**Background**

Builders of assembly machines and small handling robots buy grippers ready to fit into their own equipment. They need a small pneumatic parallel gripper with two jaws. It picks up turned and moulded parts, and must not let go when the air fails.

**Goals**
- Travel of 8 mm a jaw, both jaws moving equally.
- Total grip of 500 N at 6 bar, at the finger face.
- Payload of 2.5 kg by friction alone (coefficient 0.1, safety factor 2).
- Without air, the jaws close by themselves and hold 0.5 kg on the same terms.
- Full stroke within 0.1 s, adjustable in speed.
- Closed position repeats within 0.05 mm.
- Two signals, each adjustable to any point of the travel: 24 V DC, PNP, three-pin M8 plugs.
- Ten million cycles, with regreasing.

**Constraints**
- Filtered air, 5 to 8 bar, through 4 mm tube, or without tubes through two holes 40 mm apart in the base.
- At most 110 × 70 × 75 mm with jaws open and fittings on, without fingers; at most 0.7 kg.
- Mounting: M4 screws from the jaw side or M5 from the base, on 52 × 30 mm; or two M5 from the front, 52 mm apart. Two 4 mm dowels in the base, offset 55 × 12 mm.
- Each finger is held by two M5 screws 15 mm apart, with 8 mm centring sleeves.
- The front takes the builders' own 4 mm round magnetic switches.
- Dry indoor use, IP40.
- 1,500 a year.
- The maker has CNC turning and milling, grinding, sheet-metal work, welding and assembly. Outside suppliers offer castings, extrusions, mouldings, sintered parts, forgings, springs, heat treatment and coatings.

# The design

X runs along the jaws' travel, Y to the front, and Z up from the base. Sizes are in mm.

## What the grip asks of the drive

Payload sets the grip: 2.5 kg × 9.81 × 2 / 0.1 = 490 N for both jaws together. The brief's 500 N covers it. Holding 0.5 kg without air takes 98 N. The hardest case for the pieces is 8 bar, and the hardest case for opening is 5 bar.

## Turning one piston into two equal jaw strokes

1. **One upright piston with a double wedge hook.** The alternative is two pistons along the jaws' travel, tied by racks and a pinion. That doubles the pistons and their seals, and adds three toothed pieces to keep the jaws equal. The wedge moves both jaws from one piece.

2. **Slopes at 40° to the piston's axis.** A piston stroke of 9.8 gives 9.8 × tan 40° = 8.22 a jaw, of which play at the hook takes 0.16. With friction of 0.1 on slope and guide, total grip is piston force × (cot 45.7° − 0.1) = 0.876 × piston force.
   - At 50° the factor falls to 0.58. The bore then has to be 40, and with 4.5 walls and 21.8 of valve the gripper is 71 thick, over the limit.
   - At 30° the piston needs 14.2 of stroke. The extra 4.4 counts twice, under the piston's stop and under the wedge's cover, and takes the height to 74 of 75.

3. **Bore 31.4, rod 10.** The air closes on 696 mm², which gives 417 N at 6 bar. The springs add 180 N with the jaws shut, and I allow 25 N for the seals: (417 + 180 − 25) × 0.876 = 501 N. A bore of 31 would give 491 N, 2% short at the shut end. The wall behind the switch grooves is down to 0.8, so this bore needs a housing 40.4 thick. Friction and seal loss are assumed, so the grip has to be measured.

## Holding on when the air fails

4. **Springs, not only a check valve.** A check valve traps pressure but doesn't close the jaws. The springs do both jobs for light work and add to the grip.

5. **Two nested springs of chrome-silicon wire.** They are 24.8 × 2.4 and 18.8 × 1.9, with rates of about 6.0 and 4.2 N/mm.
   - Shut: 6.0 × 18.6 + 4.2 × 16.4 = 180 N. Open: about 280 N.
   - One spring of the same outside size and total rate needs 2.9 wire to stay under 800 MPa, and 6.7 working coils. It is solid at 25, and only 20.9 is left when open.
   - At 5 bar the piston lifts with 387 N. Less 280 and 25, 82 N remains to open the jaws.

## Hooks and slides that carry the force

6. **Wedge and rod in one piece of 16MnCr5, case-hardened and ground.** At 8 bar with the jaws open, 557 + 280 = 837 N pulls on it. Each hook then presses its jaw with 418 / sin 40° = 650 N, on two strips of about 1.2 × 7: 39 MPa. Hardened steel on grease is chosen for that, but its wear over ten million cycles has yet to be worked out.

7. **Jaws of 16MnCr5 in a T-slot cut into the housing.** The foot is 19.6 × 11.44 in a slot of 20 × 11.5, and about 31 of its shoulders stays engaged when open. Each jaw is ground to suit its slot. The hook's slot is milled before hardening, since a wheel can't reach its inner faces. It gets 0.06 of play a driving face. Gripping always loads the same faces, so this play costs travel rather than repeatability.

8. **Housing of aluminium 6061-T6, milled from bar and hard anodised.** At 1,500 a year a casting is possible, but pores could leak through the 0.8 wall, and bore and slot need machining anyway. Hoop stress in that wall at 8 bar is 0.8 × 31.4 / (2 × 0.8) = 15.7 MPa. A boss inside the spring pocket guides the rod over 10.2 and stops the piston's hub.

9. **Piston of the same aluminium, turned, with a cup for the springs.** The cup dips into the base cover, which saves height. One M5 × 25 screw joins it to the rod.

## Air, signals and what hangs outside

10. **Air.** Each M5 port meets an upright passage, which also opens in the base behind a plug. The left side opens, the right side closes. A 2 mm feed passes the air of a 0.1 s stroke at 774 / 3.14 × 98 mm/s = 24 m/s. Elbow valves in the front throttle the exhaust.

11. **Signals.** Two M8 inductive sensors with built-in plugs sit in clamp brackets under the head, and each watches a steel trip dog in its jaw. The gap is 1.1 against a range of 2. A dog slides along its slot and can be turned end for end, which covers the whole travel: cam outward up to 3.65 a jaw, cam inward from there to 8.15. The cam ways begin 26.9 from the middle, 0.4 beyond the hooks' recesses in the open jaws. Their ends are square, since a round end that cleared the same cams would begin at 25.9 and lead into the drive. The dogs' slots stop at 27.1, so no cam can strike a way's end and keep its jaw from closing. A ring magnet on the piston serves the builders' switches in two front grooves.

12. **Cables and hoses.** None run inside. The sensor plugs point down and stand 5.5 below the base, so an adapter plate must leave them free.

**Bought:** sensors, valves, magnet, seals, screws, plugs and balls.

## Making

- Housing: mill, hone the seal bores, hard anodise, polish those bores.
- Jaws and wedge: machine soft, case-harden to 60 HRC, grind the running faces that a wheel can reach. Inside corners have 0.5 radii or more where they carry load.
- Piston: turn, mill the cup, hard anodise.
- Springs: coil in opposite hands, grind, shot-peen, preset.
- Base cover, brackets and trip dogs: mill from bar.
- Wedge cover and type plate: laser-cut from sheet.

## Assembly and service

1. Press the balls into the feeds, plug the back ports and fit the rod seal.
2. Put spring, dog, setting screw and lock screw into each jaw. Slide the jaws in from the ends until they stand 12 out.
3. Lower the wedge from above. Its hooks land on the jaws' lips and draw the jaws shut. Fit its cover.
4. Insert the springs and the piston from the base. The piston's screw has three turns in the rod before the springs bear, so it draws the piston home without a press.
5. Fit port seals and base cover, then grease screw, type plate, brackets, sensors and valves.

With the base cover off, the wedge's head drops 0.3 onto the slot's floor and holds the springs captive. The dogs are locked from the front with the jaws open, so setting them needs air. If it fails, the springs shut the jaws on a hand, so a long block, held by its end, must go between the open jaws, and the air be shut off, before a hand comes near.

## Check against the brief

- **Travel 8 mm a jaw:** met at nominal sizes only: 9.8 × tan 40° − 0.16 = 8.06. Both jaws share one wedge. A piston stroke of 9.6 would leave 7.9. At 9.8 the wedge's top still stays 0.3 under its cover. Only 0.06 is to spare, and a piston stroke 0.08 short uses it up. So the tolerances of hub, boss and base cover have to be added up before release, and the play that hardening leaves at the hook has to be measured. If they take more, the hub must be shortened.
- **Grip 500 N:** not shown. (417 + 180 − 25) × 0.876 = 501 N when shut and more when open, but only 1 N is to spare on assumed friction, seal loss and nominal springs, so it has to be measured. If it falls short, bore and housing must grow.
- **Payload 2.5 kg:** to be tested. 501 N gives 2.5 kg with 2% to spare. Long fingers tip the jaws and add friction, so their length needs a limit from the same test.
- **0.5 kg without air:** to be tested with long fingers. With short ones, (180 − 25) × 0.876 = 136 N holds 0.69 kg. Heavier work needs fingers that fit round it, or an outside check valve. Neither is in the model yet, so for such work the need not to let go stays open, and the buyer must be asked which it will be.
- **Stroke in 0.1 s, adjustable:** valves fitted; time to be tested.
- **Repeat within 0.05 mm:** to be tested.
- **Signals:** 24 V PNP and M8 plugs met; any point of the travel is met by the dogs' range, which reaches 8.15 a jaw. Switching on a cam only 3.5 long is to be tested.
- **Ten million cycles:** to be tested. The weak spot is the piston's floor at its hub, with an estimated fatigue factor of 1.5 at 8 bar. A grease port is fitted; the regreasing interval must come from the same test.
- **5 to 8 bar:** opening at 5 bar met by calculation; the thin wall needs a leak test at 8 bar.
- **Tube and base supply:** met, 4 mm tube and holes 40 apart. The base has no seal grooves, so the adapter plate must carry the seals.
- **Size:** met, 96.4 × 62.2 × 65.2.
- **Mass 0.7 kg:** estimated at 0.55 + 0.05 = 0.6 kg; to be weighed.
- **Mounting, dowels, fingers, magnetic switches:** met, with M4 or M5 on 52 × 30, M5 from the front 52 apart, dowels offset 55 × 12, finger screws 15 apart in 8 mm sleeve seats, and 4.2 grooves for the switches. A round robot flange needs an adapter plate.
- **IP40:** to be tested. The cam ways are open at the head's ends, but end 0.4 short of the hooks' recesses in the open jaws, so only the jaws' running play leads on into the drive.
- **1,500 a year:** bar and sheet need no moulds or dies, but the machining hours for each gripper have to be added up against the maker's capacity.

design.py (build123d, millimetres) builds the pieces and their assembly, and ends with product, the parts list, where each made piece names the folder of its shop programs. Its other words: bodies: what moves as one, the first standing still; joins: how the copies of a body hold; joints: a tree, each at 0 in the pose drawn; stops: copies that meet at the end of a range; couples: gears, screws, belts and cables; springs: their two ends; cables: drawn only; order: each copy with the way it comes from, and how far; show: about six seconds of the product at work; yearly: how many are made in a year; spec: the ratings, loads, sizes and flows of such a product; aside: pushed off its place meanwhile; drives: what moves each axis; tools: tool points with their payload. Part 1 of 2:

FILE: design.py
"""Pneumatic two-jaw parallel gripper: wedge-hook drive, T-slot guide, 8 mm a jaw, closed by two springs.

Pieces are drawn with X along the jaws' travel, Y toward the front and Z up the piston's axis from the base."""
from math import cos, pi, radians, sin, sqrt, tan

from build123d import *


HEAD_L = 80
BODY_L = 64
THICK = 40.4
HEIGHT = 58.5
SHOULDER = 32.5  # underside of the guide head
EDGE_R = 2
LEAD_IN = 0.3
FRONT, END = THICK / 2, BODY_L / 2

# Jaw guide
NECK_W = 11
FOOT_W = 20
FOOT_H = 11.5
SLOT_Z = 38  # floor of the T-slot
GUIDE_PLAY = 0.06  # the hard coat takes up half of it, and each jaw is ground to suit its slot
FOOT_GAP = 0.2  # grease room beside the foot
LIP_CHAMFER = 0.8  # clears the root of the jaw's neck

# Mounting: M4 screws from the top, M5 screws from the front or into the base, ISO 8734 dowels 4 m6 in the base
MOUNT_X, MOUNT_Y = 26, 15
TOP_BORE_D, TOP_BORE_Z, TOP_SINK_D = 7.8, 25.5, 4.5
BASE_THREAD, BASE_THREAD_L = 5, 10
CROSS_Z, CROSS_D = 30.5, 5.5
CROSS_BORE_D, CROSS_BORE_L = 9.5, 12
DOWEL_D, DOWEL_L, DOWEL_X, DOWEL_Y = 4, 6, 27.5, 6

# Cylinder
BORE = 31.4
BORE_LEAD, BORE_LEAD_ANGLE = 1.4, 15  # for the seals
ROOF_Z, POCKET_D = 35.5, 26.5  # the pocket that seats the closing springs
GUIDE_D, ROD_RING_Z = 14.4, 2.5  # the boss in that pocket, which guides the rod and holds its seal
ROD_D, ROD_PLAY = 10, 0.06
STROKE = 9.8  # of the piston
CORD, CORD_DEPTH, CORD_GROOVE = 1.5, 1.2, 2  # O-rings and their grooves

# Air: M5 ports in front and back, plugged holes in the base for a supply without hoses; the left side opens, the right side closes
PORT_X, PORT_Z = 20, 20
PORT_THREAD, PORT_L, BASE_PORT = 5, 7, 2.5
PASSAGE_D, FEED_D = 2.5, 2
OPEN_FEED_Z, CLOSE_FEED_Z = 8.3, 25.5
RELIEF_R, RELIEF_DEPTH = 6, 0.45  # a dimple that keeps the opening feed's edge off the piston seal on its way in
RELIEF_X = RELIEF_R - RELIEF_DEPTH - BORE / 2
BALL_D, BALL_SEAT_D, BALL_SEAT_L = 2.5, 2.45, 2.5  # pressed down onto the rim of the feed, where it seals metal on metal
BALL_DEPTH = BALL_SEAT_L - sqrt(BALL_D**2 - FEED_D**2) / 2
PORT_RING_D, PORT_CORD, PORT_RING_DEPTH = 3, 1, 0.75
GREASE_X, GREASE_Z, GREASE_THREAD = -15, 46, 5

# C-slots for round magnetic switches of 4 mm
SWITCH_X, SWITCH_MOUTH, SWITCH_END, SWITCH_FLARE = 3.5, 3, 42.5, 0.4
SWITCH_D, SWITCH_Y, SWITCH_TOP = 4.2, 18.3, 39.5
SWITCH_DEPTH = 3.2  # drilled and then opened, so their last 3 mm have a flat floor

# Base cover
BASE_L, BASE_T, BASE_GAP = 45.5, 2.5, 0.15
NOTCH_W, NOTCH_DEPTH, NOTCH_R = 11.5, 4.3, 2
SPIGOT_Z, SPIGOT_PLAY, SPIGOT_RING_Z = 6.2, 0.1, 4.7
SPIGOT_CORD, SPIGOT_CORD_DEPTH, SPIGOT_GROOVE = 1, 0.8, 1.4
DISH_D, PISTON_Z = 27.8, 2.8  # the piston dips into the spigot and stops on its floor
AIR_WAY_D, AIR_WAY_W, AIR_WAY_L, AIR_WAY_DEPTH = 20, 4, 27.4, 0.4  # lets the air under the piston
BASE_SCREW, BASE_SCREW_L, BASE_SCREW_X, BASE_SCREW_Y = 3, 10, 17, 14.5

# Wedge cover and type plate
COVER_W, COVER_R, COVER_GAP = 26, 4, 0.15
COVER_PITCH, COVER_SCREW = 18, 3
COVER_T, COVER_Z, COVER_SCREW_L = 2, 57, 6
COVER_HEAD_D, COVER_SINK_D = 6, 6.1  # DIN 7991 M3
LABEL_W, LABEL_H, LABEL_R, LABEL_Z, LABEL_GAP = 15, 11.5, 2, 49.8, 0.15
LABEL_T, LABEL_SUNK = 0.5, 0.4

# Piston, measured from its underside
PISTON_PLAY = 0.1
SKIRT_D, LAND_Z, PISTON_NOSE = 27.4, 6.5, 0.5
SEAL_Z, SEAL_GROOVE, SEAL_ROOT, SEAL_CORD = 8.4, 2.3, 28.4, 1.78  # quad ring AS568-024
MAGNET_Z, MAGNET_OD, MAGNET_ID, MAGNET_H = 12.2, 30, 27.5, 2.5
CUP_D, CUP_FLOOR, CUP_R = 25.7, 2, 0.2  # its corners stay clear of the springs
SEAT_D, SEAT_H = 19, 0.8  # the inner spring's seat, which thickens the floor where it bends at the hub
HUB_D, HUB_H, SOCKET_Z = GUIDE_D, 15.2, 9
# Its screw has three turns in the rod before the springs bear, so it draws the piston in and lets it out again under control
PISTON_SCREW, PISTON_SCREW_L, PISTON_BORE_D, PISTON_BORE_L = 5, 25, 9, 5.1
HUB_RING_Z = (SOCKET_Z + HUB_H) / 2
GUIDE_Z = PISTON_Z + HUB_H + STROKE  # the end of the bore, and of the boss that stops the hub

# Closing springs, one inside the other: 180 N with the jaws closed, 280 N open, at a shear stress of 500 to 800 MPa
OUTER_OD, OUTER_WIRE, OUTER_COILS, OUTER_FREE = 24.8, 2.4, 5, 49.3
INNER_OD, INNER_WIRE, INNER_COILS, INNER_FREE = 18.8, 1.9, 6.5, 46.3
OUTER_Z = PISTON_Z + CUP_FLOOR
INNER_Z = OUTER_Z + SEAT_H
OUTER_L, INNER_L = ROOF_Z - OUTER_Z, ROOF_Z - INNER_Z

# Wedge hook; depths on a slope are measured square to it
SLOPE = 40  # degrees from the piston's axis
WEDGE_Z, WEDGE_H, WEDGE_L = 38.3, 8.6, 33
HOOK_X, HOOK_W, HOOK_T = 18, 7.6, 3.5
WEB_W, GROOVE_W = 2.8, 3.5
ROOT_R, HOOK_CHAMFER = 0.5, 0.5  # inside corners of the hardened pieces, and the edges that run past them or lead in
HOOK_PLAY, HOOK_GAP = 0.06, 0.2  # on the driving faces, and elsewhere
ROD_Z = PISTON_Z + SOCKET_Z
ROD_THREAD_L, ROD_LEAD = 22.5, 1
RUN_OUT_D, FLAT_DROP = 1.5, 2  # groove for the grinding wheel under the head, and how far the head's sides run past it
HOOK_OUT = HOOK_X * cos(radians(SLOPE)) + WEDGE_Z * sin(radians(SLOPE))  # the face that opens the jaw
HOOK_IN = HOOK_OUT - HOOK_T  # the faces that close it
CORE_FACE = HOOK_IN - GROOVE_W
RATIO = tan(radians(SLOPE))
JAW_STROKE = STROKE * RATIO

# Jaw; fingers take two M5 screws and two centring sleeves 8 h7
JAW_TOP = 59.7
JAW_IN = 0.5  # inner end
JAW_STEP_X, JAW_STEP_Z = COVER_W / 2 + 0.3, COVER_Z - 0.2
FINGER_X, FINGER_PITCH = 19, 15
FINGER_THREAD, SLEEVE_SEAT_D, SLEEVE_SEAT_L = 5, 8, 2.5
FINGER_THREAD_L = 10
FOOT_CHAMFER, NECK_R = 0.4, 0.8
CATCH_X, CATCH_Z = 4.8, 53.4  # a notch that bares the lips, so that the hook drops straight onto them in assembly

# Trip dog. Its screw moves it 4.5, as far as the end of its slot, and turning it end for end moves its cam by as much again:
# cam outward it signals any opening up to 3.65 a jaw, cam inward any from there on. The spring keeps the setting while
# the jaws are opened, which brings the lock screws out of the guide, both at the front
DOG_W, DOG_L, DOG_X, DOG_Z, DOG_PLAY = 7, 8, 31.2, 41.5, 0.2
CAM_L, CAM_Z, DOG_SKIRT = 3.5, 35.6, 3.2
DOG_SLOT_X, DOG_BORE_L = 27.1, 3.2  # the slot stops the dog before its cam meets the end of the way
DOG_SCREW, DOG_SCREW_L, DOG_THREAD_L = 2.5, 12, 8
LOCK_X, LOCK_SCREW, LOCK_SCREW_L = 33.5, 3, 6
DOG_SPRING_OD, DOG_SPRING_WIRE, DOG_SPRING_COILS, DOG_SPRING_FREE = 4.4, 0.4, 4.5, 9.2
DOG_SPRING_L = DOG_X - DOG_L / 2 + DOG_BORE_L - DOG_SLOT_X
CAM_WAY_W, CAM_WAY_X, CAM_WAY_Z, CAM_WAY_R = 9, 26.9, 35.2, 1  # begins beyond the hooks' recesses in the open jaws

# Sensor, M8x1 with an M8 plug, and its bracket
SENSOR_X, SENSOR_Z, SENSOR_D = 37, -5.5, 8
SENSOR_L = 40
PLUG_D, PLUG_L, NECK_D, BARREL_Z = 6.5, 3.5, 6.8, 13.5
RIB_D, RIB_W, RIB_Z = 7.3, 0.6, (3.9, 4.9)
LAMP_D, LAMP_Z = 1.6, 7.5
BAND_D, BAND_Z = 7, 9
PLUG_GROOVE_D, PLUG_GROOVE_W, PLUG_GROOVE_Z = 6.3, 0.3, 1.8
PLUG_BORE_D, PLUG_BORE_L, PIN_D, PIN_L, PIN_R = 5.3, 6, 1, 5, 1.7  # IEC 61076-2-104, three poles
BRACKET_T, BRACKET_W, BRACKET_H, BRACKET_Z, BRACKET_R = 12, 20, 16, 16.3, 0.5
SLIT_X, SLIT_W = 37.3, 1.2
BRACKET_SCREW, BRACKET_SCREW_Y, BRACKET_BORE_L = 2.5, 6.5, 3
FIX_SCREW_L, FIX_SCREW_Z, CLAMP_SCREW_L = 16, (19.5, 25.2), 8
SMALL_BORE_D = 4.8  # counterbore for an M2.5 head

# Elbow flow valve, M5 for 4 mm tube, measured from its seat
VALVE_D, VALVE_BODY_Z, VALVE_HEX_Z, VALVE_NUT_Z, VALVE_NUT_TOP = 9.6, 0.8, 11, 13.2, 15
VALVE_HEX, VALVE_NUT = 8, 7
KNOB_D, KNOB_Z, KNOB_H, KNOB_FLUTES, FLUTE_R = 5, 18, 3.8, 14, 0.25
KNOB_RING_D, KNOB_RING_W, KNOB_RING_GAP, KNOB_BEVEL = 3.6, 0.4, 1.8, 0.7
INDEX_W, INDEX_L, INDEX_R, VALVE_R = 0.6, 1.3, 1.1, 0.4
TUBE_D, TUBE_Z, SOCKET_D, SOCKET_FROM, SOCKET_TO = 4, 7.4, 9.4, 5.8, 15.3
ELBOW_W, ELBOW_H, DUCT_D, SOCKET_CONE = 6.5, 3.4, 5, 0.5
RELEASE_D, RELEASE_FROM, RELEASE_T, RELEASE_SLEEVE = 9, 16.3, 1.7, 5
STEM_D, STEM_THREAD_L, NEEDLE_D, GASKET_D, GASKET_T = 6.4, 3.5, 3, 7.8, 0.5
RELEASE_L, BARB_D, BARB_L, KNOB_SEAT_L = 4.5, 6, 1, 2.5
VALVE_TURNS = {1: 180, -1: 23}  # the left one points a little toward the base
NUT_TURNS, KNOB_TURNS = {1: 0, -1: 15}, {1: 210, -1: -5}  # from the socket

DRILL_POINT = 140
PITCH = {2.5: 0.45, 3: 0.5, 5: 0.8}
CLEARANCE = {2.5: 2.9, 3: 3.4, 5: 5.5}
CAP_HEAD = {2.5: (4.5, 2), 5: (8.5, 4)}  # ISO 4762: diameter, key
SUNK_HEAD_D, SUNK_KEY = 6.72, 2  # ISO 10642 M3
SET_KEY = {2.5: 1.3, 3: 1.5, 5: 2.5}  # ISO 4026
PLUG_SCREW_L, BASE_PLUG_L, GREASE_SCREW_L = 5, 2.5, 5

SIDES = (1, -1)
UP, DOWN, FORE, BACK, RIGHT, LEFT = (0, 0, 1), (0, 0, -1), (0, 1, 0), (0, -1, 0), (1, 0, 0), (-1, 0, 0)
ABOVE, BELOW = (Align.CENTER, Align.CENTER, Align.MIN), (Align.CENTER, Align.CENTER, Align.MAX)


def corners(x, y, z):
    return [(x, y, z), (-x, y, z), (-x, -y, z), (x, -y, z)]


def pair(x, y, z):
    return [(x, y, z), (-x, y, z)]


# Mouths of the holes
TOP_HOLES = corners(MOUNT_X, MOUNT_Y, HEIGHT)
BASE_HOLES = corners(MOUNT_X, MOUNT_Y, 0)
CROSS_HOLES = pair(MOUNT_X, FRONT, CROSS_Z)
DOWEL_HOLES = [(s * DOWEL_X, s * DOWEL_Y, 0) for s in SIDES]
FRONT_PORTS, BACK_PORTS = pair(PORT_X, FRONT, PORT_Z), pair(PORT_X, -FRONT, PORT_Z)
RISERS = pair(PORT_X, 0, BASE_T)
RISER_TOPS = (CLOSE_FEED_Z + FEED_D / 2, PORT_Z + PASSAGE_D / 2)
FEEDS = {1: (END, 0, CLOSE_FEED_Z), -1: (-END, 0, OPEN_FEED_Z)}
GREASE_HOLE = (GREASE_X, FRONT, GREASE_Z)
SWITCH_HOLES = pair(SWITCH_X, SWITCH_Y, BASE_T)
BASE_SCREW_HOLES = corners(BASE_SCREW_X, BASE_SCREW_Y, BASE_T)
COVER_HOLES = corners(COVER_PITCH / 2, COVER_PITCH / 2, COVER_Z)
FIX_HOLES = {s: [(s * END, -BRACKET_SCREW_Y, z) for z in FIX_SCREW_Z] for s in SIDES}
FINGER_HOLES = [(FINGER_X + k * FINGER_PITCH, 0, JAW_TOP) for k in range(2)]
LOCK_HOLE = (LOCK_X, FOOT_W / 2 - FOOT_GAP, DOG_Z)
CLAMP_Z = BRACKET_Z + BRACKET_H / 2

# Depths of thread: a pitch and a half, and a little more, past each screw's tip
BASE_SCREW_THREAD_L = BASE_SCREW_L - BASE_T + 1
COVER_THREAD_L = COVER_SCREW_L - COVER_T + 1
FIX_THREAD_L = FIX_SCREW_L - BRACKET_T + BRACKET_BORE_L + 1


def facing(way, *points):
    """Places on a face that looks that way."""
    return Locations(*[Plane(point, z_dir=way).location for point in points])


def drilled(d, depth):
    Cylinder(d / 2, depth, align=BELOW, mode=Mode.SUBTRACT)


def countersunk(d, angle=90):
    Cone(0, d / 2, d / 2 / tan(radians(angle / 2)), align=BELOW, mode=Mode.SUBTRACT)


def drilled_blind(d, depth):
    drilled(d, depth)
    with Locations((0, 0, -depth)):
        countersunk(d, DRILL_POINT)


def core_depth(thread, length):
    return length + 2 * PITCH[thread]


def tapped(thread, length):
    drilled(thread, length)
    drilled_blind(thread - PITCH[thread], core_depth(thread, length))


def ring_groove(z, inner, outer, width):
    with BuildSketch(Plane.XY.offset(z)) as ring:
        Circle(outer / 2)
        Circle(inner / 2, mode=Mode.SUBTRACT)
    extrude(ring.sketch, amount=width / 2, both=True, mode=Mode.SUBTRACT)


def on_slope(depth, z):
    """The x at which the right slope of that depth passes the height z."""
    return (depth - z * sin(radians(SLOPE))) / cos(radians(SLOPE))


# Sections across the right slope: x is the gripper's Y, y is the depth, and the normal points down the slope
ACROSS_SLOPE = Plane((0, 0, 0), x_dir=FORE, z_dir=(sin(radians(SLOPE)), 0, -cos(radians(SLOPE))))
LIP_Z = SLOT_Z + FOOT_H
SLOT_FLANK = [(SLOT_Z, FOOT_W / 2), (LIP_Z, FOOT_W / 2), (LIP_Z, NECK_W / 2 + LIP_CHAMFER), (LIP_Z + LIP_CHAMFER, NECK_W / 2), (HEIGHT, NECK_W / 2)]  # z, y


def make_housing():
    with BuildPart() as housing:
        with Locations((0, 0, SHOULDER)):
            Box(HEAD_L, THICK, HEIGHT - SHOULDER, align=ABOVE)
        fillet(housing.edges().filter_by(Axis.Z) + housing.edges().filter_by(Axis.X).group_by(Axis.Z)[-1], EDGE_R)
        Box(BODY_L, THICK, SHOULDER, align=ABOVE)
        Box(BASE_L + 2 * BASE_GAP, THICK, BASE_T, align=ABOVE, mode=Mode.SUBTRACT)

        # T-slot, with the ways for cams and sensors in its floor, and the seat of the wedge cover
        with BuildSketch(Plane.YZ):
            Polygon(*[(y, z) for z, y in SLOT_FLANK], *[(-y, z) for z, y in reversed(SLOT_FLANK)], align=None)
        extrude(amount=HEAD_L / 2, both=True, mode=Mode.SUBTRACT)
        mouths = [e for e in housing.edges() if abs(e.center().X) > HEAD_L / 2 - EDGE_R / 2 and abs(e.center().Y) < FOOT_W / 2 + 1 and SLOT_Z + 1 < e.center().Z < HEIGHT - 1]
        chamfer(mouths, LEAD_IN)
        with BuildSketch(Plane.XY.offset(CAM_WAY_Z)):
            with Locations((HEAD_L / 2, 0), (-HEAD_L / 2, 0)):
                RectangleRounded(HEAD_L - 2 * CAM_WAY_X, CAM_WAY_W, CAM_WAY_R)
        extrude(amount=SLOT_Z - CAM_WAY_Z, mode=Mode.SUBTRACT)
        with BuildSketch(Plane.XY.offset(SHOULDER)):
            with Locations((HEAD_L / 2, 0), (-HEAD_L / 2, 0)):
                SlotCenterToCenter(HEAD_L - 2 * SENSOR_X, CAM_WAY_W)
        extrude(amount=SLOT_Z - SHOULDER, mode=Mode.SUBTRACT)
        with BuildSketch(Plane.XY.offset(COVER_Z)):
            RectangleRounded(COVER_W + 2 * COVER_GAP, COVER_W + 2 * COVER_GAP, COVER_R + COVER_GAP)
        extrude(amount=HEIGHT - COVER_Z, mode=Mode.SUBTRACT)
        with facing(UP, *COVER_HOLES):
            tapped(COVER_SCREW, COVER_THREAD_L)

        # Cylinder, the springs' pocket round the guide boss, and the rod's bore with its seal groove
        with facing(DOWN, (0, 0, BASE_T)):
            drilled(BORE, GUIDE_Z - BASE_T)
            Cone(BORE / 2, BORE / 2 + BORE_LEAD * tan(radians(BORE_LEAD_ANGLE)), BORE_LEAD, align=BELOW, mode=Mode.SUBTRACT)
        ring_groove((GUIDE_Z + ROOF_Z) / 2, GUIDE_D, POCKET_D, ROOF_Z - GUIDE_Z)
        with facing(DOWN, (0, 0, GUIDE_Z)):
            drilled(ROD_D, SLOT_Z - GUIDE_Z)
        rims = housing.edges().filter_by(GeomType.CIRCLE).filter_by(lambda e: e.arc_center == Vector(0, 0, GUIDE_Z))
        chamfer(rims.sort_by(SortBy.RADIUS)[:-1], LEAD_IN)
        with facing(UP, (0, 0, SLOT_Z)):
            countersunk(ROD_D + 2 * LEAD_IN)
        with Locations((0, 0, GUIDE_Z + ROD_RING_Z)):
            Cylinder(ROD_D / 2 + CORD_DEPTH, CORD_GROOVE, mode=Mode.SUBTRACT)
        with facing(DOWN, *BASE_SCREW_HOLES):
            tapped(BASE_SCREW, BASE_SCREW_THREAD_L)

        # Mounting holes
        with facing(UP, *TOP_HOLES):
            drilled(TOP_BORE_D, HEIGHT - TOP_BORE_Z)
            drilled(BASE_THREAD - PITCH[BASE_THREAD], HEIGHT)
        with facing(UP, *corners(MOUNT_X, MOUNT_Y, TOP_BORE_Z)):
            countersunk(TOP_SINK_D, 118)
        with facing(DOWN, *BASE_HOLES):
            drilled(BASE_THREAD, BASE_THREAD_L)
        with facing(DOWN, *DOWEL_HOLES):
            drilled(DOWEL_D, DOWEL_L)
            drilled(DOWEL_D - 0.2, DOWEL_L + 1)
            countersunk(DOWEL_D + 2 * LEAD_IN)
        with facing(FORE, *CROSS_HOLES):
            drilled(CROSS_BORE_D, CROSS_BORE_L)
            countersunk(CROSS_BORE_D + 2 * LEAD_IN)
            drilled(CROSS_D, THICK)

        # Air: each port runs from front to back and meets a riser, from which a feed leads into the cylinder
        for way, ports in ((FORE, FRONT_PORTS), (BACK, BACK_PORTS)):
            with facing(way, *ports):
                tapped(PORT_THREAD, PORT_L)
                drilled(PASSAGE_D, FRONT)
        for side, riser, top in zip(SIDES, RISERS, RISER_TOPS):
            with facing(DOWN, riser):
                drilled(PASSAGE_D, top - BASE_T)
                drilled(PORT_RING_D + 2 * PORT_CORD, PORT_RING_DEPTH)
            with facing((side, 0, 0), FEEDS[side]):
                drilled(FEED_D, END - BORE / 2 + 1)
                drilled(BALL_SEAT_D, BALL_SEAT_L)
                countersunk(BALL_SEAT_D + 2 * LEAD_IN)
            with facing((side, 0, 0), *FIX_HOLES[side]):
                tapped(BRACKET_SCREW, FIX_THREAD_L)
        with facing(FORE, (RELIEF_X, 0, OPEN_FEED_Z)):
            Sphere(RELIEF_R, mode=Mode.SUBTRACT)

        # Front: grease hole, switch slots, and the seat of the type plate
        with facing(FORE, GREASE_HOLE):
            drilled(GREASE_THREAD, PORT_L)
            drilled(GREASE_THREAD - PITCH[GREASE_THREAD], FRONT)
        with facing(DOWN, *SWITCH_HOLES):
            drilled_blind(SWITCH_D, SWITCH_TOP - BASE_T)
        with BuildSketch(Plane.XZ.offset(-FRONT)):
            with Locations((SWITCH_X, 0), (-SWITCH_X, 0)):
                SlotOverall(2 * SWITCH_END, SWITCH_MOUTH, rotation=90)
            with Locations((SWITCH_X, BASE_T), (-SWITCH_X, BASE_T)):
                RegularPolygon(SWITCH_MOUTH / 2 + SWITCH_FLARE, 4)
        extrude(amount=SWITCH_DEPTH, mode=Mode.SUBTRACT)
        with BuildSketch(Plane.XZ.offset(-FRONT)):
            with Locations((0, LABEL_Z)):
                RectangleRounded(LABEL_W + 2 * LABEL_GAP, LABEL_H + 2 * LABEL_GAP, LABEL_R + LABEL_GAP)
        extrude(amount=LABEL_SUNK, mode=Mode.SUBTRACT)
    return housing.part


# The right jaw as it stands when closed; the left one is the same piece, turned round
JAW_BOTTOM, JAW_FOOT_TOP = SLOT_Z + GUIDE_PLAY / 2, LIP_Z - GUIDE_PLAY / 2
JAW_NECK, JAW_FOOT = NECK_W - GUIDE_PLAY, FOOT_W - 2 * FOOT_GAP
JAW_FACE, JAW_LIP, JAW_BACK = CORE_FACE + HOOK_GAP, HOOK_IN - HOOK_PLAY, HOOK_OUT + HOOK_PLAY
JAW_MOUTH, JAW_RECESS = WEB_W + 2 * (ROOT_R + HOOK_GAP), HOOK_W + 2 * HOOK_GAP


def make_jaw():
    with BuildPart() as jaw:
        with BuildSketch(Plane.YZ.offset(JAW_IN)) as section:
            with Locations((0, JAW_BOTTOM)):
                Rectangle(JAW_FOOT, JAW_FOOT_TOP - JAW_BOTTOM, align=(Align.CENTER, Align.MIN))
                chamfer(section.vertices(), FOOT_CHAMFER)
                Rectangle(JAW_NECK, JAW_TOP - JAW_BOTTOM, align=(Align.CENTER, Align.MIN))
            fillet(section.vertices().group_by(Axis.Y)[-2].sort_by(Axis.X)[1:-1], NECK_R)
        extrude(amount=HEAD_L / 2 - JAW_IN)
        with BuildSketch(Plane.XZ):  # step that runs under the wedge cover, and the notch for the hook
            with Locations((0, JAW_TOP)):
                RectangleRounded(2 * JAW_STEP_X, 2 * (JAW_TOP - JAW_STEP_Z), ROOT_R)
                RectangleRounded(2 * CATCH_X, 2 * (JAW_TOP - CATCH_Z), ROOT_R)
        extrude(amount=NECK_W, both=True, mode=Mode.SUBTRACT)

        with BuildSketch(ACROSS_SLOPE):
            Rectangle(FOOT_W, JAW_FACE, align=(Align.CENTER, Align.MIN))
            Rectangle(JAW_MOUTH, JAW_LIP, align=(Align.CENTER, Align.MIN))
            with Locations((0, (JAW_LIP + JAW_BACK) / 2)):
                RectangleRounded(JAW_RECESS, JAW_BACK - JAW_LIP, ROOT_R)
        extrude(amount=-HEIGHT, mode=Mode.SUBTRACT)

        with facing(UP, *FINGER_HOLES):
            tapped(FINGER_THREAD, FINGER_THREAD_L)
            drilled(SLEEVE_SEAT_D, SLEEVE_SEAT_L)
            countersunk(SLEEVE_SEAT_D + 2 * LEAD_IN)

        # Slot for the trip dog, with threads for its setting screw and, on both sides, for its lock screw
        with BuildSketch(Plane.YZ.offset(DOG_SLOT_X)):
            with Locations((0, SLOT_Z)):
                SlotCenterToCenter(2 * (DOG_Z - SLOT_Z), DOG_W, rotation=90)
        extrude(amount=HEAD_L / 2 - DOG_SLOT_X, mode=Mode.SUBTRACT)
        fillet(jaw.edges().filter_by_position(Axis.X, DOG_SLOT_X - ROOT_R, DOG_SLOT_X + ROOT_R).filter_by_position(Axis.Z, SLOT_Z + ROOT_R, DOG_Z + DOG_W), ROOT_R)
        with facing(RIGHT, (DOG_SLOT_X, 0, DOG_Z)):
            tapped(DOG_SCREW, DOG_THREAD_L)
        with facing(FORE, LOCK_HOLE):
            drilled(LOCK_SCREW, JAW_FOOT)
    return jaw.part


WEDGE_TOP = WEDGE_Z + WEDGE_H
WEDGE_TOE_Z = WEDGE_Z + (HOOK_X - WEDGE_L / 2) / RATIO
HOOK_FOOT = WEDGE_L / 2 - on_slope(HOOK_IN - GROOVE_W / 2, WEDGE_Z)  # from the toe to the middle of the groove


def make_wedge():
    with BuildPart() as wedge:
        with BuildSketch(Plane.XZ) as head:
            Polygon((0, WEDGE_Z), (WEDGE_L / 2, WEDGE_Z), (WEDGE_L / 2, WEDGE_TOE_Z), (on_slope(HOOK_OUT, WEDGE_TOP), WEDGE_TOP), (0, WEDGE_TOP), align=None)
            chamfer(head.vertices().group_by(Axis.Y)[0].sort_by(Axis.X)[-1], HOOK_CHAMFER)
        extrude(amount=HOOK_W / 2, both=True)
        with BuildSketch(ACROSS_SLOPE):  # the grooves in which the jaw's lips run, and the hook's chamfers
            with Locations((0, (CORE_FACE + HOOK_IN) / 2)), GridLocations(WEB_W + HOOK_W, 0, 2, 1):
                RectangleRounded(HOOK_W, GROOVE_W, ROOT_R)
            with Locations((0, (HOOK_IN + HOOK_OUT) / 2)), GridLocations(HOOK_W, HOOK_T, 2, 2):
                RegularPolygon(HOOK_CHAMFER, 4)
        extrude(amount=-HEIGHT, mode=Mode.SUBTRACT)
        with BuildSketch(Plane.YZ.offset(WEDGE_L / 2)):  # lead-in under the hook's sides
            with Locations((0, WEDGE_Z)), GridLocations(HOOK_W, 0, 2, 1):
                RegularPolygon(HOOK_CHAMFER, 4)
        extrude(amount=-HOOK_FOOT, mode=Mode.SUBTRACT)
        mirror(about=Plane.YZ)
        with Locations((0, 0, ROD_Z)):
            Cylinder((ROD_D - ROD_PLAY) / 2, WEDGE_Z - ROD_Z, align=ABOVE)
        chamfer(wedge.edges().sort_by(Axis.Z)[0], ROD_LEAD, angle=20, reference=wedge.faces().filter_by(GeomType.CYLINDER)[0])
        with Locations((0, 0, WEDGE_Z - RUN_OUT_D / 2)):
            Torus((ROD_D - ROD_PLAY) / 2, RUN_OUT_D / 2, mode=Mode.SUBTRACT)
        with BuildSketch(Plane.YZ):
            with Locations((0, WEDGE_Z)), GridLocations(HOOK_W + ROD_D, 0, 2, 1):
                RectangleRounded(ROD_D, 2 * FLAT_DROP, ROOT_R)
        extrude(amount=ROD_D / 2, both=True, mode=Mode.SUBTRACT)
        with facing(DOWN, (0, 0, ROD_Z)):
            tapped(PISTON_SCREW, ROD_THREAD_L)
    return wedge.part


PISTON_D, PISTON_H = BORE - PISTON_PLAY, MAGNET_Z + MAGNET_H


def make_piston():
    with BuildPart() as piston:
        with Locations((0, 0, LAND_Z)):
            Cylinder(PISTON_D / 2, MAGNET_Z - LAND_Z, align=ABOVE)
        chamfer(piston.edges().filter_by(GeomType.CIRCLE), LEAD_IN)
        Cylinder(SKIRT_D / 2, PISTON_H, align=ABOVE)
        chamfer(piston.edges().sort_by(Axis.Z)[0], PISTON_NOSE)
        ring_groove(SEAL_Z + SEAL_GROOVE / 2, SEAL_ROOT, BORE, SEAL_GROOVE)
        with facing(UP, (0, 0, PISTON_H)):
            drilled(CUP_D, PISTON_H - CUP_FLOOR)
        chamfer(piston.edges().group_by(Axis.Z)[-1].sort_by(SortBy.RADIUS)[0], LEAD_IN)
        Cylinder(HUB_D / 2, HUB_H, align=ABOVE)
        chamfer(piston.edges().sort_by(Axis.Z)[-1], LEAD_IN)
        Cylinder(SEAT_D / 2, CUP_FLOOR + SEAT_H, align=ABOVE)
        floor, seat = piston.edges().filter_by(GeomType.CIRCLE).filter_by_position(Axis.Z, CUP_FLOOR - CUP_R, LAND_Z - CUP_R).group_by(Axis.Z)
        fillet([*floor, seat.sort_by(SortBy.RADIUS)[0]], CUP_R)
        with facing(UP, (0, 0, HUB_H)):
            drilled(ROD_D, HUB_H - SOCKET_Z)
            countersunk(ROD_D + 2 * LEAD_IN)
        with Locations((0, 0, HUB_RING_Z)):
            Cylinder(ROD_D / 2 + CORD_DEPTH, CORD_GROOVE, mode=Mode.SUBTRACT)
        with facing(DOWN, (0, 0, 0)):
            drilled(PISTON_BORE_D, PISTON_BORE_L)
            drilled(CLEARANCE[PISTON_SCREW], HUB_H)
    return piston.part


SPIGOT_D = BORE - SPIGOT_PLAY
BASE_SINK_D = SUNK_HEAD_D + 0.2
BASE_HEAD_Z = (BASE_SINK_D - SUNK_HEAD_D) / 2


def make_base_cover():
    with BuildPart() as cover:
        with BuildSketch():
            Rectangle(BASE_L, THICK)
            with Locations((0, FRONT)):  # lets the switches into their slots
                RectangleRounded(NOTCH_W, 2 * NOTCH_DEPTH, NOTCH_R, mode=Mode.SUBTRACT)
        extrude(amount=BASE_T)
        Cylinder(SPIGOT_D / 2, SPIGOT_Z, align=ABOVE)
        with facing(UP, (0, 0, SPIGOT_Z)):
            drilled(DISH_D, SPIGOT_Z - PISTON_Z)
        chamfer(cover.edges().group_by(Axis.Z)[-1], LEAD_IN)
        ring_groove(SPIGOT_RING_Z, BORE - 2 * SPIGOT_CORD_DEPTH, BORE, SPIGOT_GROOVE)
        with BuildSketch(Plane.XY.offset(PISTON_Z)):
            Circle(AIR_WAY_D / 2)
            SlotOverall(AIR_WAY_L, AIR_WAY_W)
        extrude(amount=-AIR_WAY_DEPTH, mode=Mode.SUBTRACT)
        with facing(UP, *RISERS):
            drilled(BASE_PORT, BASE_T)
        with facing(DOWN, *corners(BASE_SCREW_X, BASE_SCREW_Y, 0)):
            drilled(CLEARANCE[BASE_SCREW], BASE_T)
            countersunk(BASE_SINK_D)
    return cover.part


def make_wedge_cover():
    with BuildPart() as cover:
        with BuildSketch():
            RectangleRounded(COVER_W, COVER_W, COVER_R)
        extrude(amount=COVER_T)
        with Locations((0, 0, COVER_T)), GridLocations(COVER_PITCH, COVER_PITCH, 2, 2):
            CounterSinkHole(CLEARANCE[COVER_SCREW] / 2, COVER_SINK_D / 2, counter_sink_angle=90)
    return cover.part


def make_type_plate():
    with BuildPart() as plate:
        with BuildSketch():
            RectangleRounded(LABEL_W, LABEL_H, LABEL_R)
        extrude(amount=LABEL_T)
    return plate.part


DOG_R, CAM_DROP = (DOG_W - DOG_PLAY) / 2, DOG_Z - CAM_Z


def make_trip_dog():
    with BuildPart() as dog:
        with BuildSketch(Plane.YZ):
            Circle(DOG_R)
            Rectangle(2 * DOG_R, CAM_DROP, align=(Align.CENTER, Align.MAX))
        extrude(amount=DOG_L / 2, both=True)
        chamfer(dog.faces().filter_by(Axis.X).edges(), LEAD_IN)
        with Locations((-CAM_L, 0, -DOG_SKIRT)):
            Box(DOG_L, DOG_W, CAM_DROP, align=BELOW, mode=Mode.SUBTRACT)
        for side in SIDES:  # one end takes the screw's head, the other the spring
            with facing((side, 0, 0), (side * DOG_L / 2, 0, 0)):
                drilled(SMALL_BORE_D, DOG_BORE_L)
                drilled(CLEARANCE[DOG_SCREW], DOG_L / 2)
    return dog.part


BRACKET_OUT = END + BRACKET_T


def make_right_bracket():
    with BuildPart() as bracket:
        with Locations((END + BRACKET_T / 2, 0, BRACKET_Z)):
            Box(BRACKET_T, BRACKET_W, BRACKET_H, align=ABOVE)
        fillet(bracket.edges().filter_by(Axis.X), BRACKET_R)
        chamfer(bracket.faces().sort_by(Axis.X)[-1].edges(), LEAD_IN)
        with facing(DOWN, (SENSOR_X, 0, BRACKET_Z)):
            drilled(SENSOR_D, BRACKET_H)
            countersunk(SENSOR_D + 2 * LEAD_IN)
        with Locations((SLIT_X, BRACKET_W / 2, CLAMP_Z)):
            Box(SLIT_W, BRACKET_W, BRACKET_H, mode=Mode.SUBTRACT)
        with facing(RIGHT, *[(BRACKET_OUT, -BRACKET_SCREW_Y, z) for z in FIX_SCREW_Z]):
            drilled(SMALL_BORE_D, BRACKET_BORE_L)
            drilled(CLEARANCE[BRACKET_SCREW], BRACKET_T)
        with facing(RIGHT, (BRACKET_OUT, BRACKET_SCREW_Y, CLAMP_Z)):
            drilled(SMALL_BORE_D, BRACKET_BORE_L)
            drilled(CLEARANCE[BRACKET_SCREW], BRACKET_OUT - SLIT_X)
            drilled(BRACKET_SCREW, BRACKET_T)
    return bracket.part


def make_left_bracket():
    with BuildPart() as bracket:
        add(mirror(make_right_bracket(), about=Plane.YZ, mode=Mode.PRIVATE))
    return bracket.part


def tube(outer, inner, length):
    with BuildPart() as piece:
        with BuildSketch():
            Circle(outer / 2)
            Circle(inner / 2, mode=Mode.SUBTRACT)
        extrude(amount=length)
    return piece.part


def make_outer_spring():
    return tube(OUTER_OD, OUTER_OD - 2 * OUTER_WIRE, OUTER_L)


def make_inner_spring():
    return tube(INNER_OD, INNER_OD - 2 * INNER_WIRE, INNER_L)


def make_dog_spring():
    return tube(DOG_SPRING_OD, DOG_SPRING_OD - 2 * DOG_SPRING_WIRE, DOG_SPRING_L)


# Bought pieces


def make_magnet():
    return tube(MAGNET_OD, MAGNET_ID, MAGNET_H)


def make_o_ring(inner, cord):
    with BuildPart() as ring:
        Torus((inner + cord) / 2, cord / 2)
    return ring.part


def make_quad_ring():
    """Stretched into its groove, and not yet squeezed."""
    lobe = SEAL_CORD / 5
    with BuildPart() as ring:
        with BuildSketch(Plane.XZ):
            with Locations(((SEAL_ROOT + BORE) / 4, 0)):
                Rectangle(SEAL_CORD - lobe, SEAL_CORD - lobe)
                with GridLocations(SEAL_CORD - 2 * lobe, SEAL_CORD - 2 * lobe, 2, 2):
                    Circle(lobe)
        revolve(axis=Axis.Z)
    return ring.part


def make_ball():
    with BuildPart() as ball:
        Sphere(BALL_D / 2)
    return ball.part


def hexagon(flats):
    with BuildSketch() as sketch:
        RegularPolygon(flats / 2, 6, major_radius=False, rotation=30)
    return sketch.sketch


def make_cap_screw(thread, length):
    head, key = CAP_HEAD[thread]
    with BuildPart() as screw:
        Cylinder(head / 2, thread, align=ABOVE)
        Cylinder(thread / 2, length, align=BELOW)
        rims = screw.edges().filter_by(GeomType.CIRCLE).sort_by(Axis.Z)
        chamfer([rims[0], rims[-1]], thread / 10)
        extrude(Pos(0, 0, thread) * hexagon(key), amount=-0.55 * thread, mode=Mode.SUBTRACT)
    return screw.part


def make_sunk_screw(thread, length, head):
    with BuildPart() as screw:
        Cylinder(thread / 2, length, align=BELOW)
        chamfer(screw.edges().sort_by(Axis.Z)[0], thread / 10)
        Cone(thread / 2, head / 2, (head - thread) / 2, align=BELOW)
        extrude(hexagon(SUNK_KEY), amount=-0.4 * thread, mode=Mode.SUBTRACT)
    return screw.part


def make_set_screw(thread, length):
    with BuildPart() as screw:
        Cylinder(thread / 2, length, align=BELOW)
        chamfer(screw.edges().filter_by(GeomType.CIRCLE), thread / 10)
        extrude(hexagon(SET_KEY[thread]), amount=-0.4 * length, mode=Mode.SUBTRACT)
    return screw.part


def make_sensor():
    with BuildPart() as sensor:
        with Locations((0, 0, BARREL_Z)):
            Cylinder(SENSOR_D / 2, SENSOR_L - BARREL_Z, align=ABOVE)
        Cylinder(PLUG_D / 2, PLUG_L, align=ABOVE)
        rims = sensor.edges().filter_by(GeomType.CIRCLE).group_by(Axis.Z)
        chamfer(rims[0] + rims[2] + rims[3], (SENSOR_D - RIB_D) / 2)
        with Locations((0, 0, PLUG_L)):
            Cylinder(NECK_D / 2, BARREL_Z - PLUG_L, align=ABOVE)
        with Locations(*[(0, 0, z) for z in RIB_Z]):  # ribs for the cable's nut
            Cylinder(RIB_D / 2, RIB_W)
        ring_groove(PLUG_GROOVE_Z, PLUG_GROOVE_D, SENSOR_D, PLUG_GROOVE_W)
        with Locations((0, 0, BAND_Z)):  # sleeve round the neck
            Cylinder(BAND_D / 2, BARREL_Z - BAND_Z, align=ABOVE)
        with Locations((0, 0, LAMP_Z)), PolarLocations(NECK_D / 2, 4), Locations(Rot(0, 90, 0)):  # lamp windows
            drilled(LAMP_D, LAMP_D / 4)
        with facing(DOWN, (0, 0, 0)):
            drilled(PLUG_BORE_D, PLUG_BORE_L)
        with Locations((0, 0, PLUG_BORE_L)), PolarLocations(PIN_R, 3, angular_range=270):  # their pattern keys the plug
            Cylinder(PIN_D / 2, PIN_L, align=BELOW)
    return sensor.part


def nut(flats, z, height):
    """A hexagon with turned corners."""
    with BuildPart() as piece:
        with Locations((0, 0, z)):
            Cylinder(flats / 2 / cos(radians(30)), height, align=ABOVE)
        chamfer(piece.edges().sort_by(Axis.Z)[-1], flats / 14)
        extrude(Pos(0, 0, z) * hexagon(flats), amount=height, mode=Mode.INTERSECT)
    return piece.part


def make_valve_stem():
    with BuildPart() as stem:
        add(nut(VALVE_HEX, VALVE_HEX_Z, VALVE_NUT_Z - VALVE_HEX_Z))
        with Locations((0, 0, GASKET_T)):
            Cylinder(STEM_D / 2, VALVE_HEX_Z - GASKET_T, align=ABOVE)
            Cylinder(GASKET_D / 2, VALVE_BODY_Z - GASKET_T, align=ABOVE)
            Cylinder(PORT_THREAD / 2, STEM_THREAD_L + GASKET_T, align=BELOW)
        chamfer(stem.edges().sort_by(Axis.Z)[0], PITCH[PORT_THREAD] / 2)
        Hole(PASSAGE_D / 2)
        with facing(UP, (0, 0, VALVE_NUT_Z)):
            drilled(NEEDLE_D, VALVE_NUT_Z - VALVE_HEX_Z + 1)
        with facing(RIGHT, (STEM_D, 0, TUBE_Z)):
            drilled(PASSAGE_D, STEM_D)
    return stem.part


def make_valve_gasket():
    return tube(GASKET_D, PORT_THREAD, GASKET_T)


def make_valve_body():
    with BuildPart() as body:
        with Locations((0, 0, VALVE_BODY_Z)):
            Cylinder(VALVE_D / 2, VALVE_HEX_Z - VALVE_BODY_Z, align=ABOVE)
        with facing(RIGHT, (SOCKET_FROM, 0, TUBE_Z)):
            Cylinder(SOCKET_D / 2, SOCKET_TO - SOCKET_FROM, align=ABOVE)
        fillet(body.edges().filter_by(GeomType.CIRCLE).filter_by(lambda e: abs(e.arc_center.X - SOCKET_FROM) > 1), VALVE_R)
        chamfer(body.edges().filter_by(GeomType.CIRCLE).filter_by(lambda e: abs(e.arc_center.X - SOCKET_FROM) < 0.1), SOCKET_CONE)
        with facing(RIGHT, (0, 0, TUBE_Z)):  # the duct, with a web across it
            Cylinder(DUCT_D / 2, SOCKET_FROM, align=ABOVE)
        with Locations((SOCKET_FROM / 2, 0, TUBE_Z)):
            Box(SOCKET_FROM, ELBOW_W, ELBOW_H)
        Hole(STEM_D / 2)
        with facing(RIGHT, (SOCKET_TO, 0, TUBE_Z)):
            drilled(PASSAGE_D, SOCKET_TO)
            drilled(TUBE_D, SOCKET_TO - SOCKET_FROM - 1)
            drilled(RELEASE_SLEEVE, RELEASE_L)
        with facing(RIGHT, (RELEASE_FROM - RELEASE_L + BARB_L, 0, TUBE_Z)):
            drilled(BARB_D, 2 * BARB_L)
    return body.part


def make_valve_release_ring():
    with BuildPart() as ring:
        with facing(RIGHT, (RELEASE_FROM, 0, TUBE_Z)):
            Cylinder(RELEASE_D / 2, RELEASE_T, align=ABOVE)
            fillet(ring.edges().filter_by(GeomType.CIRCLE), VALVE_R)
            Cylinder(RELEASE_SLEEVE / 2, RELEASE_L, align=BELOW)
        with facing(RIGHT, (RELEASE_FROM - RELEASE_L, 0, TUBE_Z)):
            Cylinder(BARB_D / 2, BARB_L, align=ABOVE)
            Hole(TUBE_D / 2)
    return ring.part


def make_valve_lock_nut():
    with BuildPart() as lock_nut:
        add(nut(VALVE_NUT, VALVE_NUT_Z, VALVE_NUT_TOP - VALVE_NUT_Z))
        Hole(NEEDLE_D / 2, VALVE_NUT_TOP)
    return lock_nut.part


def make_valve_needle():
    with BuildPart() as needle:
        with Locations((0, 0, VALVE_HEX_Z - 1)):
            Cylinder(NEEDLE_D / 2, KNOB_Z + KNOB_SEAT_L - VALVE_HEX_Z + 1, align=ABOVE)
            Cone(0.3, PASSAGE_D / 2, 1, align=BELOW)
    return needle.part


def make_valve_knob():
    with BuildPart() as knob:
        with Locations((0, 0, KNOB_Z)):
            Cylinder(KNOB_D / 2, KNOB_H, align=ABOVE)
        chamfer(knob.edges().sort_by(Axis.Z)[-1], FLUTE_R)
        chamfer(knob.edges().sort_by(Axis.Z)[0], KNOB_BEVEL)
        with Locations((0, 0, KNOB_Z)), PolarLocations(KNOB_D / 2, KNOB_FLUTES):
            Cylinder(FLUTE_R, KNOB_H, align=ABOVE, mode=Mode.SUBTRACT)
        with facing(DOWN, (0, 0, KNOB_Z)):
            drilled(NEEDLE_D, KNOB_SEAT_L)
        with BuildSketch(Plane.XY.offset(KNOB_Z + KNOB_H)):  # an open ring, and the index in its gap
            Circle(KNOB_RING_D / 2)
            Circle(KNOB_RING_D / 2 - KNOB_RING_W, mode=Mode.SUBTRACT)
            Rectangle(KNOB_RING_GAP, KNOB_D, align=(Align.CENTER, Align.MAX), mode=Mode.SUBTRACT)
            with Locations((0, -INDEX_R)):
                Rectangle(INDEX_W, INDEX_L)
        extrude(amount=-FLUTE_R, mode=Mode.SUBTRACT)
    return knob.part


LYING = Pos(0, 0, FRONT) * Rot(90, 0, 0)
TURNED = {1: Rot(0, 0, 0), -1: Rot(0, 0, 180)}


def place(point, way=UP):
    return LYING * Plane(point, z_dir=way).location


def on_jaw(side, point, way):
    return LYING * TURNED[side] * Plane(point, z_dir=way).location


def lying(x, y, z):
    """A point of the gripper as it lies."""
    return [x, -z, y + FRONT]

if __name__ == "__main__":
    jaw, dog, dog_spring, sensor = make_jaw(), make_trip_dog(), make_dog_spring(), make_sensor()
    rod_ring, port_ring, ball = make_o_ring(ROD_D, CORD), make_o_ring(PORT_RING_D, PORT_CORD), make_ball()
    fix_screw, clamp_screw = make_cap_screw(BRACKET_SCREW, FIX_SCREW_L), make_cap_screw(BRACKET_SCREW, CLAMP_SCREW_L)
    setting_screw = make_cap_screw(DOG_SCREW, DOG_SCREW_L)
    base_screw = make_sunk_screw(BASE_SCREW, BASE_SCREW_L, SUNK_HEAD_D)
    cover_screw = make_sunk_screw(COVER_SCREW, COVER_SCREW_L, COVER_HEAD_D)
    lock_screw, back_plug, base_plug = make_set_screw(LOCK_SCREW, LOCK_SCREW_L), make_set_screw(PORT_THREAD, PLUG_SCREW_L), make_set_screw(BASE_PORT, BASE_PLUG_L)
    stem, gasket, body, release = make_valve_stem(), make_valve_gasket(), make_valve_body(), make_valve_release_ring()
    lock_nut, needle, knob = make_valve_lock_nut(), make_valve_needle(), make_valve_knob()
    valves = [Pos(*lying(*port)) * Rot(0, 0, VALVE_TURNS[s]) for s, port in zip(SIDES, FRONT_PORTS)]
    assembly = Compound(children=[
        LYING * make_housing(),  # Housing-1
        *[LYING * TURNED[s] * jaw for s in SIDES],  # Jaw
        LYING * make_wedge(),  # Wedge-1
        place((0, 0, PISTON_Z)) * make_piston(),  # Piston-1
        place((0, 0, OUTER_Z)) * make_outer_spring(),  # Outer spring-1
        place((0, 0, INNER_Z)) * make_inner_spring(),  # Inner spring-1
        LYING * make_base_cover(),  # Base cover-1
        place((0, 0, COVER_Z)) * make_wedge_cover(),  # Wedge cover-1
        Pos(*lying(0, FRONT - LABEL_SUNK, LABEL_Z)) * make_type_plate(),  # Type plate-1
        *[LYING * Pos(s * DOG_X, 0, DOG_Z) * dog for s in SIDES],  # Trip dog
        *[on_jaw(s, (DOG_SLOT_X, 0, DOG_Z), RIGHT) * dog_spring for s in SIDES],  # Dog spring
        LYING * make_right_bracket(),  # Right bracket-1
        LYING * make_left_bracket(),  # Left bracket-1
        *[place((s * SENSOR_X, 0, SENSOR_Z)) * sensor for s in SIDES],  # Sensor
        place((0, 0, PISTON_Z + MAGNET_Z)) * make_magnet(),  # Magnet-1
        place((0, 0, PISTON_Z + SEAL_Z + SEAL_GROOVE / 2)) * make_quad_ring(),  # Piston seal-1
        place((0, 0, GUIDE_Z + ROD_RING_Z)) * rod_ring,  # Rod seal-1
        place((0, 0, PISTON_Z + HUB_RING_Z)) * rod_ring,  # Rod seal-2
        place((0, 0, SPIGOT_RING_Z)) * make_o_ring(BORE - 2 * SPIGOT_CORD, SPIGOT_CORD),  # Cover seal-1
        *[place((x, y, z + PORT_RING_DEPTH / 2)) * port_ring for x, y, z in RISERS],  # Port seal
        place((0, 0, PISTON_Z + PISTON_BORE_L), DOWN) * make_cap_screw(PISTON_SCREW, PISTON_SCREW_L),  # Piston screw-1
        *[place((x, y, BASE_HEAD_Z), DOWN) * base_screw for x, y, z in BASE_SCREW_HOLES],  # Base screw
        *[place((x, y, z + COVER_T - (COVER_SINK_D - COVER_HEAD_D) / 2)) * cover_screw for x, y, z in COVER_HOLES],  # Cover screw
        *[on_jaw(s, (DOG_X + DOG_L / 2 - DOG_BORE_L, 0, DOG_Z), RIGHT) * setting_screw for s in SIDES],  # Setting screw
        *[place((s * LOCK_X, DOG_R + LOCK_SCREW_L, DOG_Z), FORE) * lock_screw for s in SIDES],  # Lock screw
        *[place((s * (BRACKET_OUT - BRACKET_BORE_L), y, z), (s, 0, 0)) * fix_screw for s in SIDES for x, y, z in FIX_HOLES[s]],  # Bracket screw
        *[place((s * (BRACKET_OUT - BRACKET_BORE_L), BRACKET_SCREW_Y, CLAMP_Z), (s, 0, 0)) * clamp_screw for s in SIDES],  # Clamp screw
        place(GREASE_HOLE, FORE) * Pos(0, 0, LEAD_IN) * make_set_screw(GREASE_THREAD, GREASE_SCREW_L),  # Grease screw-1
        *[place(port, BACK) * Pos(0, 0, -LEAD_IN) * back_plug for port in BACK_PORTS],  # Back plug
        *[place((x, y, 0), DOWN) * base_plug for x, y, z in RISERS],  # Base plug
        *[place(FEEDS[s], (s, 0, 0)) * Pos(0, 0, -BALL_DEPTH) * ball for s in SIDES],  # Ball plug
        *[at * stem for at in valves],  # Valve stem
        *[at * gasket for at in valves],  # Valve gasket
        *[at * body for at in valves],  # Valve body
        *[at * release for at in valves],  # Valve release ring
        *[at * Rot(0, 0, NUT_TURNS[s]) * lock_nut for s, at in zip(SIDES, valves)],  # Valve lock nut
        *[at * needle for at in valves],  # Valve needle
        *[at * Rot(0, 0, KNOB_TURNS[s]) * knob for s, at in zip(SIDES, valves)],  # Valve knob
    ])

VALVE = "elbow flow control valve M5, 4 mm tube, meter-out, 10 bar"
VALVE_PIECES = ("stem", "gasket", "body", "release ring", "lock nut", "needle", "knob")
FROM_TOP, FROM_BASE, FROM_FRONT, FROM_BACK = [0, -1, 0], [0, 1, 0], [0, 0, 1], [0, 0, -1]
CLOSING_SPRINGS = ["Outer spring-1", "Inner spring-1"]
RATED_BAR, MOST_BAR, GRIP = 6, 8, 500
PISTON_AREA = pi / 4 * BORE**2
WORK_OPENING = SENSOR_X - DOG_X - (DOG_L - CAM_L) / 2


def copies(name, count):
    return [f"{name}-{k + 1}" for k in range(count)]


def thread(male, d, start, end):
    return {"male": male, "d": d, "pitch": PITCH[d], "from": list(start), "to": list(end)}


def valve_mouth(side):
    turn = radians(VALVE_TURNS[side])
    return lying(side * PORT_X + SOCKET_TO * cos(turn), FRONT + TUBE_Z, PORT_Z - SOCKET_TO * sin(turn))


def jaw_copies(k):
    return [f"{name}-{k}" for name in ("Jaw", "Trip dog", "Dog spring", "Setting screw", "Lock screw")]


def jaw_steps(k, side):
    out = [side, 0, 0]
    return [
        {"group": f"jaw {k}", "steps": [
            {"put": [f"Jaw-{k}"]},
            {"put": [f"Dog spring-{k}"], "from": out, "travel": 20},
            {"put": [f"Trip dog-{k}"], "from": out, "travel": 20},
            {"put": [f"Setting screw-{k}"], "from": out, "travel": 25},
            {"put": [f"Lock screw-{k}"], "from": FROM_FRONT, "travel": 12}]},
        {"put": [f"@jaw {k}"], "from": out, "travel": 45}]


def sensor_steps(k, side, bracket):
    out = [side, 0, 0]
    return [
        {"put": [bracket], "from": out, "travel": 20},
        {"put": [f"Bracket screw-{2 * k - 1}", f"Bracket screw-{2 * k}"], "from": out, "travel": 25},
        {"put": [f"Sensor-{k}"], "from": FROM_BASE, "travel": 40},
        {"put": [f"Clamp screw-{k}"], "from": out, "travel": 15}]


product = {
    "name": "Pneumatic parallel gripper, 8 mm a jaw, spring closing",
    "yearly": 1500,
    "pieces": {
        "Housing": {"folder": "housing", "material": "aluminium 6061-T6", "finish": "#3a363b anodised"},
        "Jaw": {"folder": "jaw", "material": "case-hardening steel 16MnCr5", "finish": "steel"},
        "Wedge": {"folder": "wedge", "material": "case-hardening steel 16MnCr5", "finish": "steel"},
        "Piston": {"folder": "piston", "material": "aluminium 6061-T6", "finish": "grey anodised"},
        "Outer spring": {"folder": "outer_spring", "material": "spring steel", "finish": "blackened steel"},
        "Inner spring": {"folder": "inner_spring", "material": "spring steel", "finish": "blackened steel"},
        "Base cover": {"folder": "base_cover", "material": "aluminium 6061-T6", "finish": "#3b3237 anodised"},
        "Wedge cover": {"folder": "wedge_cover", "material": "stainless steel 304", "finish": "stainless steel"},
        "Type plate": {"folder": "type_plate", "material": "aluminium 5052-H32", "finish": "aluminium"},
        "Trip dog": {"folder": "trip_dog", "material": "free-cutting steel 11SMnPb30", "finish": "zinc steel"},
        "Dog spring": {"folder": "dog_spring", "material": "stainless spring steel 301", "finish": "stainless steel"},
        "Right bracket": {"folder": "right_bracket", "material": "aluminium 7075-T6", "finish": "#2b2b2e anodised"},
        "Left bracket": {"folder": "left_bracket", "material": "aluminium 7075-T6", "finish": "#2b2b2e anodised"},
        "Sensor": {"bought": "inductive proximity sensor M8x1 x 40, flush, 2 mm, PNP, 10-30 V DC 200 mA, M8 plug", "material": "stainless steel", "finish": "stainless steel", "grams": 9},
        # The magnet is a cylinder ring, pressed to size by its supplier
        "Magnet": {"bought": "ring magnet 30 x 27.5 x 2.5, bonded neodymium", "material": "neodymium", "finish": "dark grey plastic", "grams": 1.7},
        "Piston seal": {"bought": "quad ring AS568-024, 28.3 x 1.78, NBR 70", "material": "rubber NBR", "finish": "black rubber", "grams": 0.3},
        "Rod seal": {"bought": "ORING 10x1.5", "material": "rubber NBR"},
        "Cover seal": {"bought": "ORING 29x1", "material": "rubber NBR"},
        "Port seal": {"bought": "ORING 3x1", "material": "rubber NBR"},
        "Piston screw": {"bought": "ISO4762 M5x25"},
        "Base screw": {"bought": "ISO10642 M3x10"},
        "Cover screw": {"bought": "countersunk socket screw DIN 7991 M3x6", "material": "steel", "finish": "zinc steel", "grams": 0.4,
                        "threads": [thread(True, COVER_SCREW, (0, 0, -(COVER_HEAD_D - COVER_SCREW) / 2), (0, 0, -COVER_SCREW_L))]},
        "Setting screw": {"bought": "ISO4762 M2.5x12"},
        "Lock screw": {"bought": "ISO4026 M3x6"},
        "Bracket screw": {"bought": "ISO4762 M2.5x16"},
        "Clamp screw": {"bought": "ISO4762 M2.5x8"},
        "Grease screw": {"bought": "ISO4026 M5x5", "finish": "zinc steel"},
        "Back plug": {"bought": "ISO4026 M5x5"},
        "Base plug": {"bought": "ISO4026 M2.5x2.5"},
        "Ball plug": {"bought": "BALL 2.5"},
        "Valve stem": {"bought": VALVE, "material": "brass", "finish": "nickel", "grams": 3.4, "threads": [thread(True, PORT_THREAD, (0, 0, 0), (0, 0, -STEM_THREAD_L))]},
        "Valve gasket": {"bought": VALVE, "material": "rubber NBR", "finish": "black rubber", "grams": 0.02},
        "Valve body": {"bought": VALVE, "material": "PBT", "finish": "#d2cfc8 plastic", "grams": 1.3},
        "Valve release ring": {"bought": VALVE, "material": "acetal", "finish": "#d5d7cf plastic", "grams": 0.2},
        "Valve lock nut": {"bought": VALVE, "material": "steel", "finish": "zinc steel", "grams": 0.5},
        "Valve needle": {"bought": VALVE, "material": "brass", "finish": "nickel", "grams": 0.5},
        "Valve knob": {"bought": VALVE, "material": "acetal", "finish": "#c6c4c0 plastic", "grams": 0.1},
    },
    "bodies": {
        "housing": ["Housing-1"],
        "piston": ["Piston-1", "Wedge-1", "Piston screw-1", "Piston seal-1", "Rod seal-2", "Magnet-1"],
        "right jaw": jaw_copies(1),
        "left jaw": jaw_copies(2),
    },
    "joins": [
        ["Magnet-1", "Piston-1", "glue"], ["Type plate-1", "Housing-1", "glue"],
        ["Ball plug-1", "Housing-1", "press"], ["Ball plug-2", "Housing-1", "press"],
        ["Sensor-1", "Right bracket-1", "clamp"], ["Sensor-2", "Left bracket-1", "clamp"],
        *[[f"Valve knob-{k}", f"Valve needle-{k}", "press"] for k in (1, 2)],
        ["Piston screw-1", "Wedge-1", "glue"],
        *[[plug, "Housing-1", "glue"] for plug in copies("Back plug", 2)],
        *[[plug, "Base cover-1", "glue"] for plug in copies("Base plug", 2)],
    ],
    "joints": [
        {"name": "piston", "type": "slide", "on": "housing", "moves": "piston", "at": lying(0, 0, GUIDE_Z), "axis": FROM_TOP, "range": [0, STROKE]},
        {"name": "right jaw", "type": "slide", "on": "housing", "moves": "right jaw", "at": lying(FINGER_X, 0, SLOT_Z + FOOT_H / 2), "axis": [1, 0, 0], "range": [0, JAW_STROKE]},
        {"name": "left jaw", "type": "slide", "on": "housing", "moves": "left jaw", "at": lying(-FINGER_X, 0, SLOT_Z + FOOT_H / 2), "axis": [-1, 0, 0], "range": [0, JAW_STROKE]},
    ],
    "stops": [
        {"joint": "piston", "at": 0, "between": ["Piston-1", "Base cover-1"]},
        {"joint": "piston", "at": STROKE, "between": ["Piston-1", "Housing-1"]},
    ],
    "couples": [
        {"follows": "right jaw", "drive": "piston", "ratio": RATIO, "between": ["Jaw-1", "Wedge-1"]},
        {"follows": "left jaw", "drive": "piston", "ratio": RATIO, "between": ["Jaw-2", "Wedge-1"]},
    ],
    "springs": [{"copy": copy, "from": ["piston", lying(0, 0, z)], "to": ["housing", lying(0, 0, ROOF_Z)]} for copy, z in zip(CLOSING_SPRINGS, (OUTER_Z, INNER_Z))],
    # At 6 bar, 465 N of air opens; 417 N and the springs close. With 25 N lost at the seals and a friction of 0.1, the jaws
    # together grip with 501 N when shut and 590 N when open, and with 135 to 220 N without air. At 5 bar they still open fully.
    "drives": [{"joint": "piston", "by": ["Housing-1", "Piston-1"], "rated": round(PISTON_AREA * RATED_BAR / 10), "peak": round(PISTON_AREA * MOST_BAR / 10), "speed": 160}],
    "tools": [{"on": "Jaw-1", "at": lying(FINGER_X + FINGER_PITCH / 2, 0, JAW_TOP), "payload_kg": 2.5}],
    # Air: 5 to 8 bar from an outside 5/2 valve, by 4 mm tube to the two flow valves. The left one feeds the room under the piston
    # and opens; the right one feeds the room above it and closes. The payload is rated at 6 bar. When the air fails, the springs
    # shut the jaws and by friction alone carry about 0.7 kg, so heavier work needs fingers that fit round it, or a double check
    # valve in the robot's lines.
    # Current: 24 V DC from the robot's controller, 10 mA and at most 200 mA of load for each sensor, at its own M8 plug (pin 1 plus,
    # 3 minus, 4 signal). As set, the right sensor signals work held at WORK_OPENING, the left one open.
    # Tubes and sensor leads belong to the robot's arm.
    "cables": [],
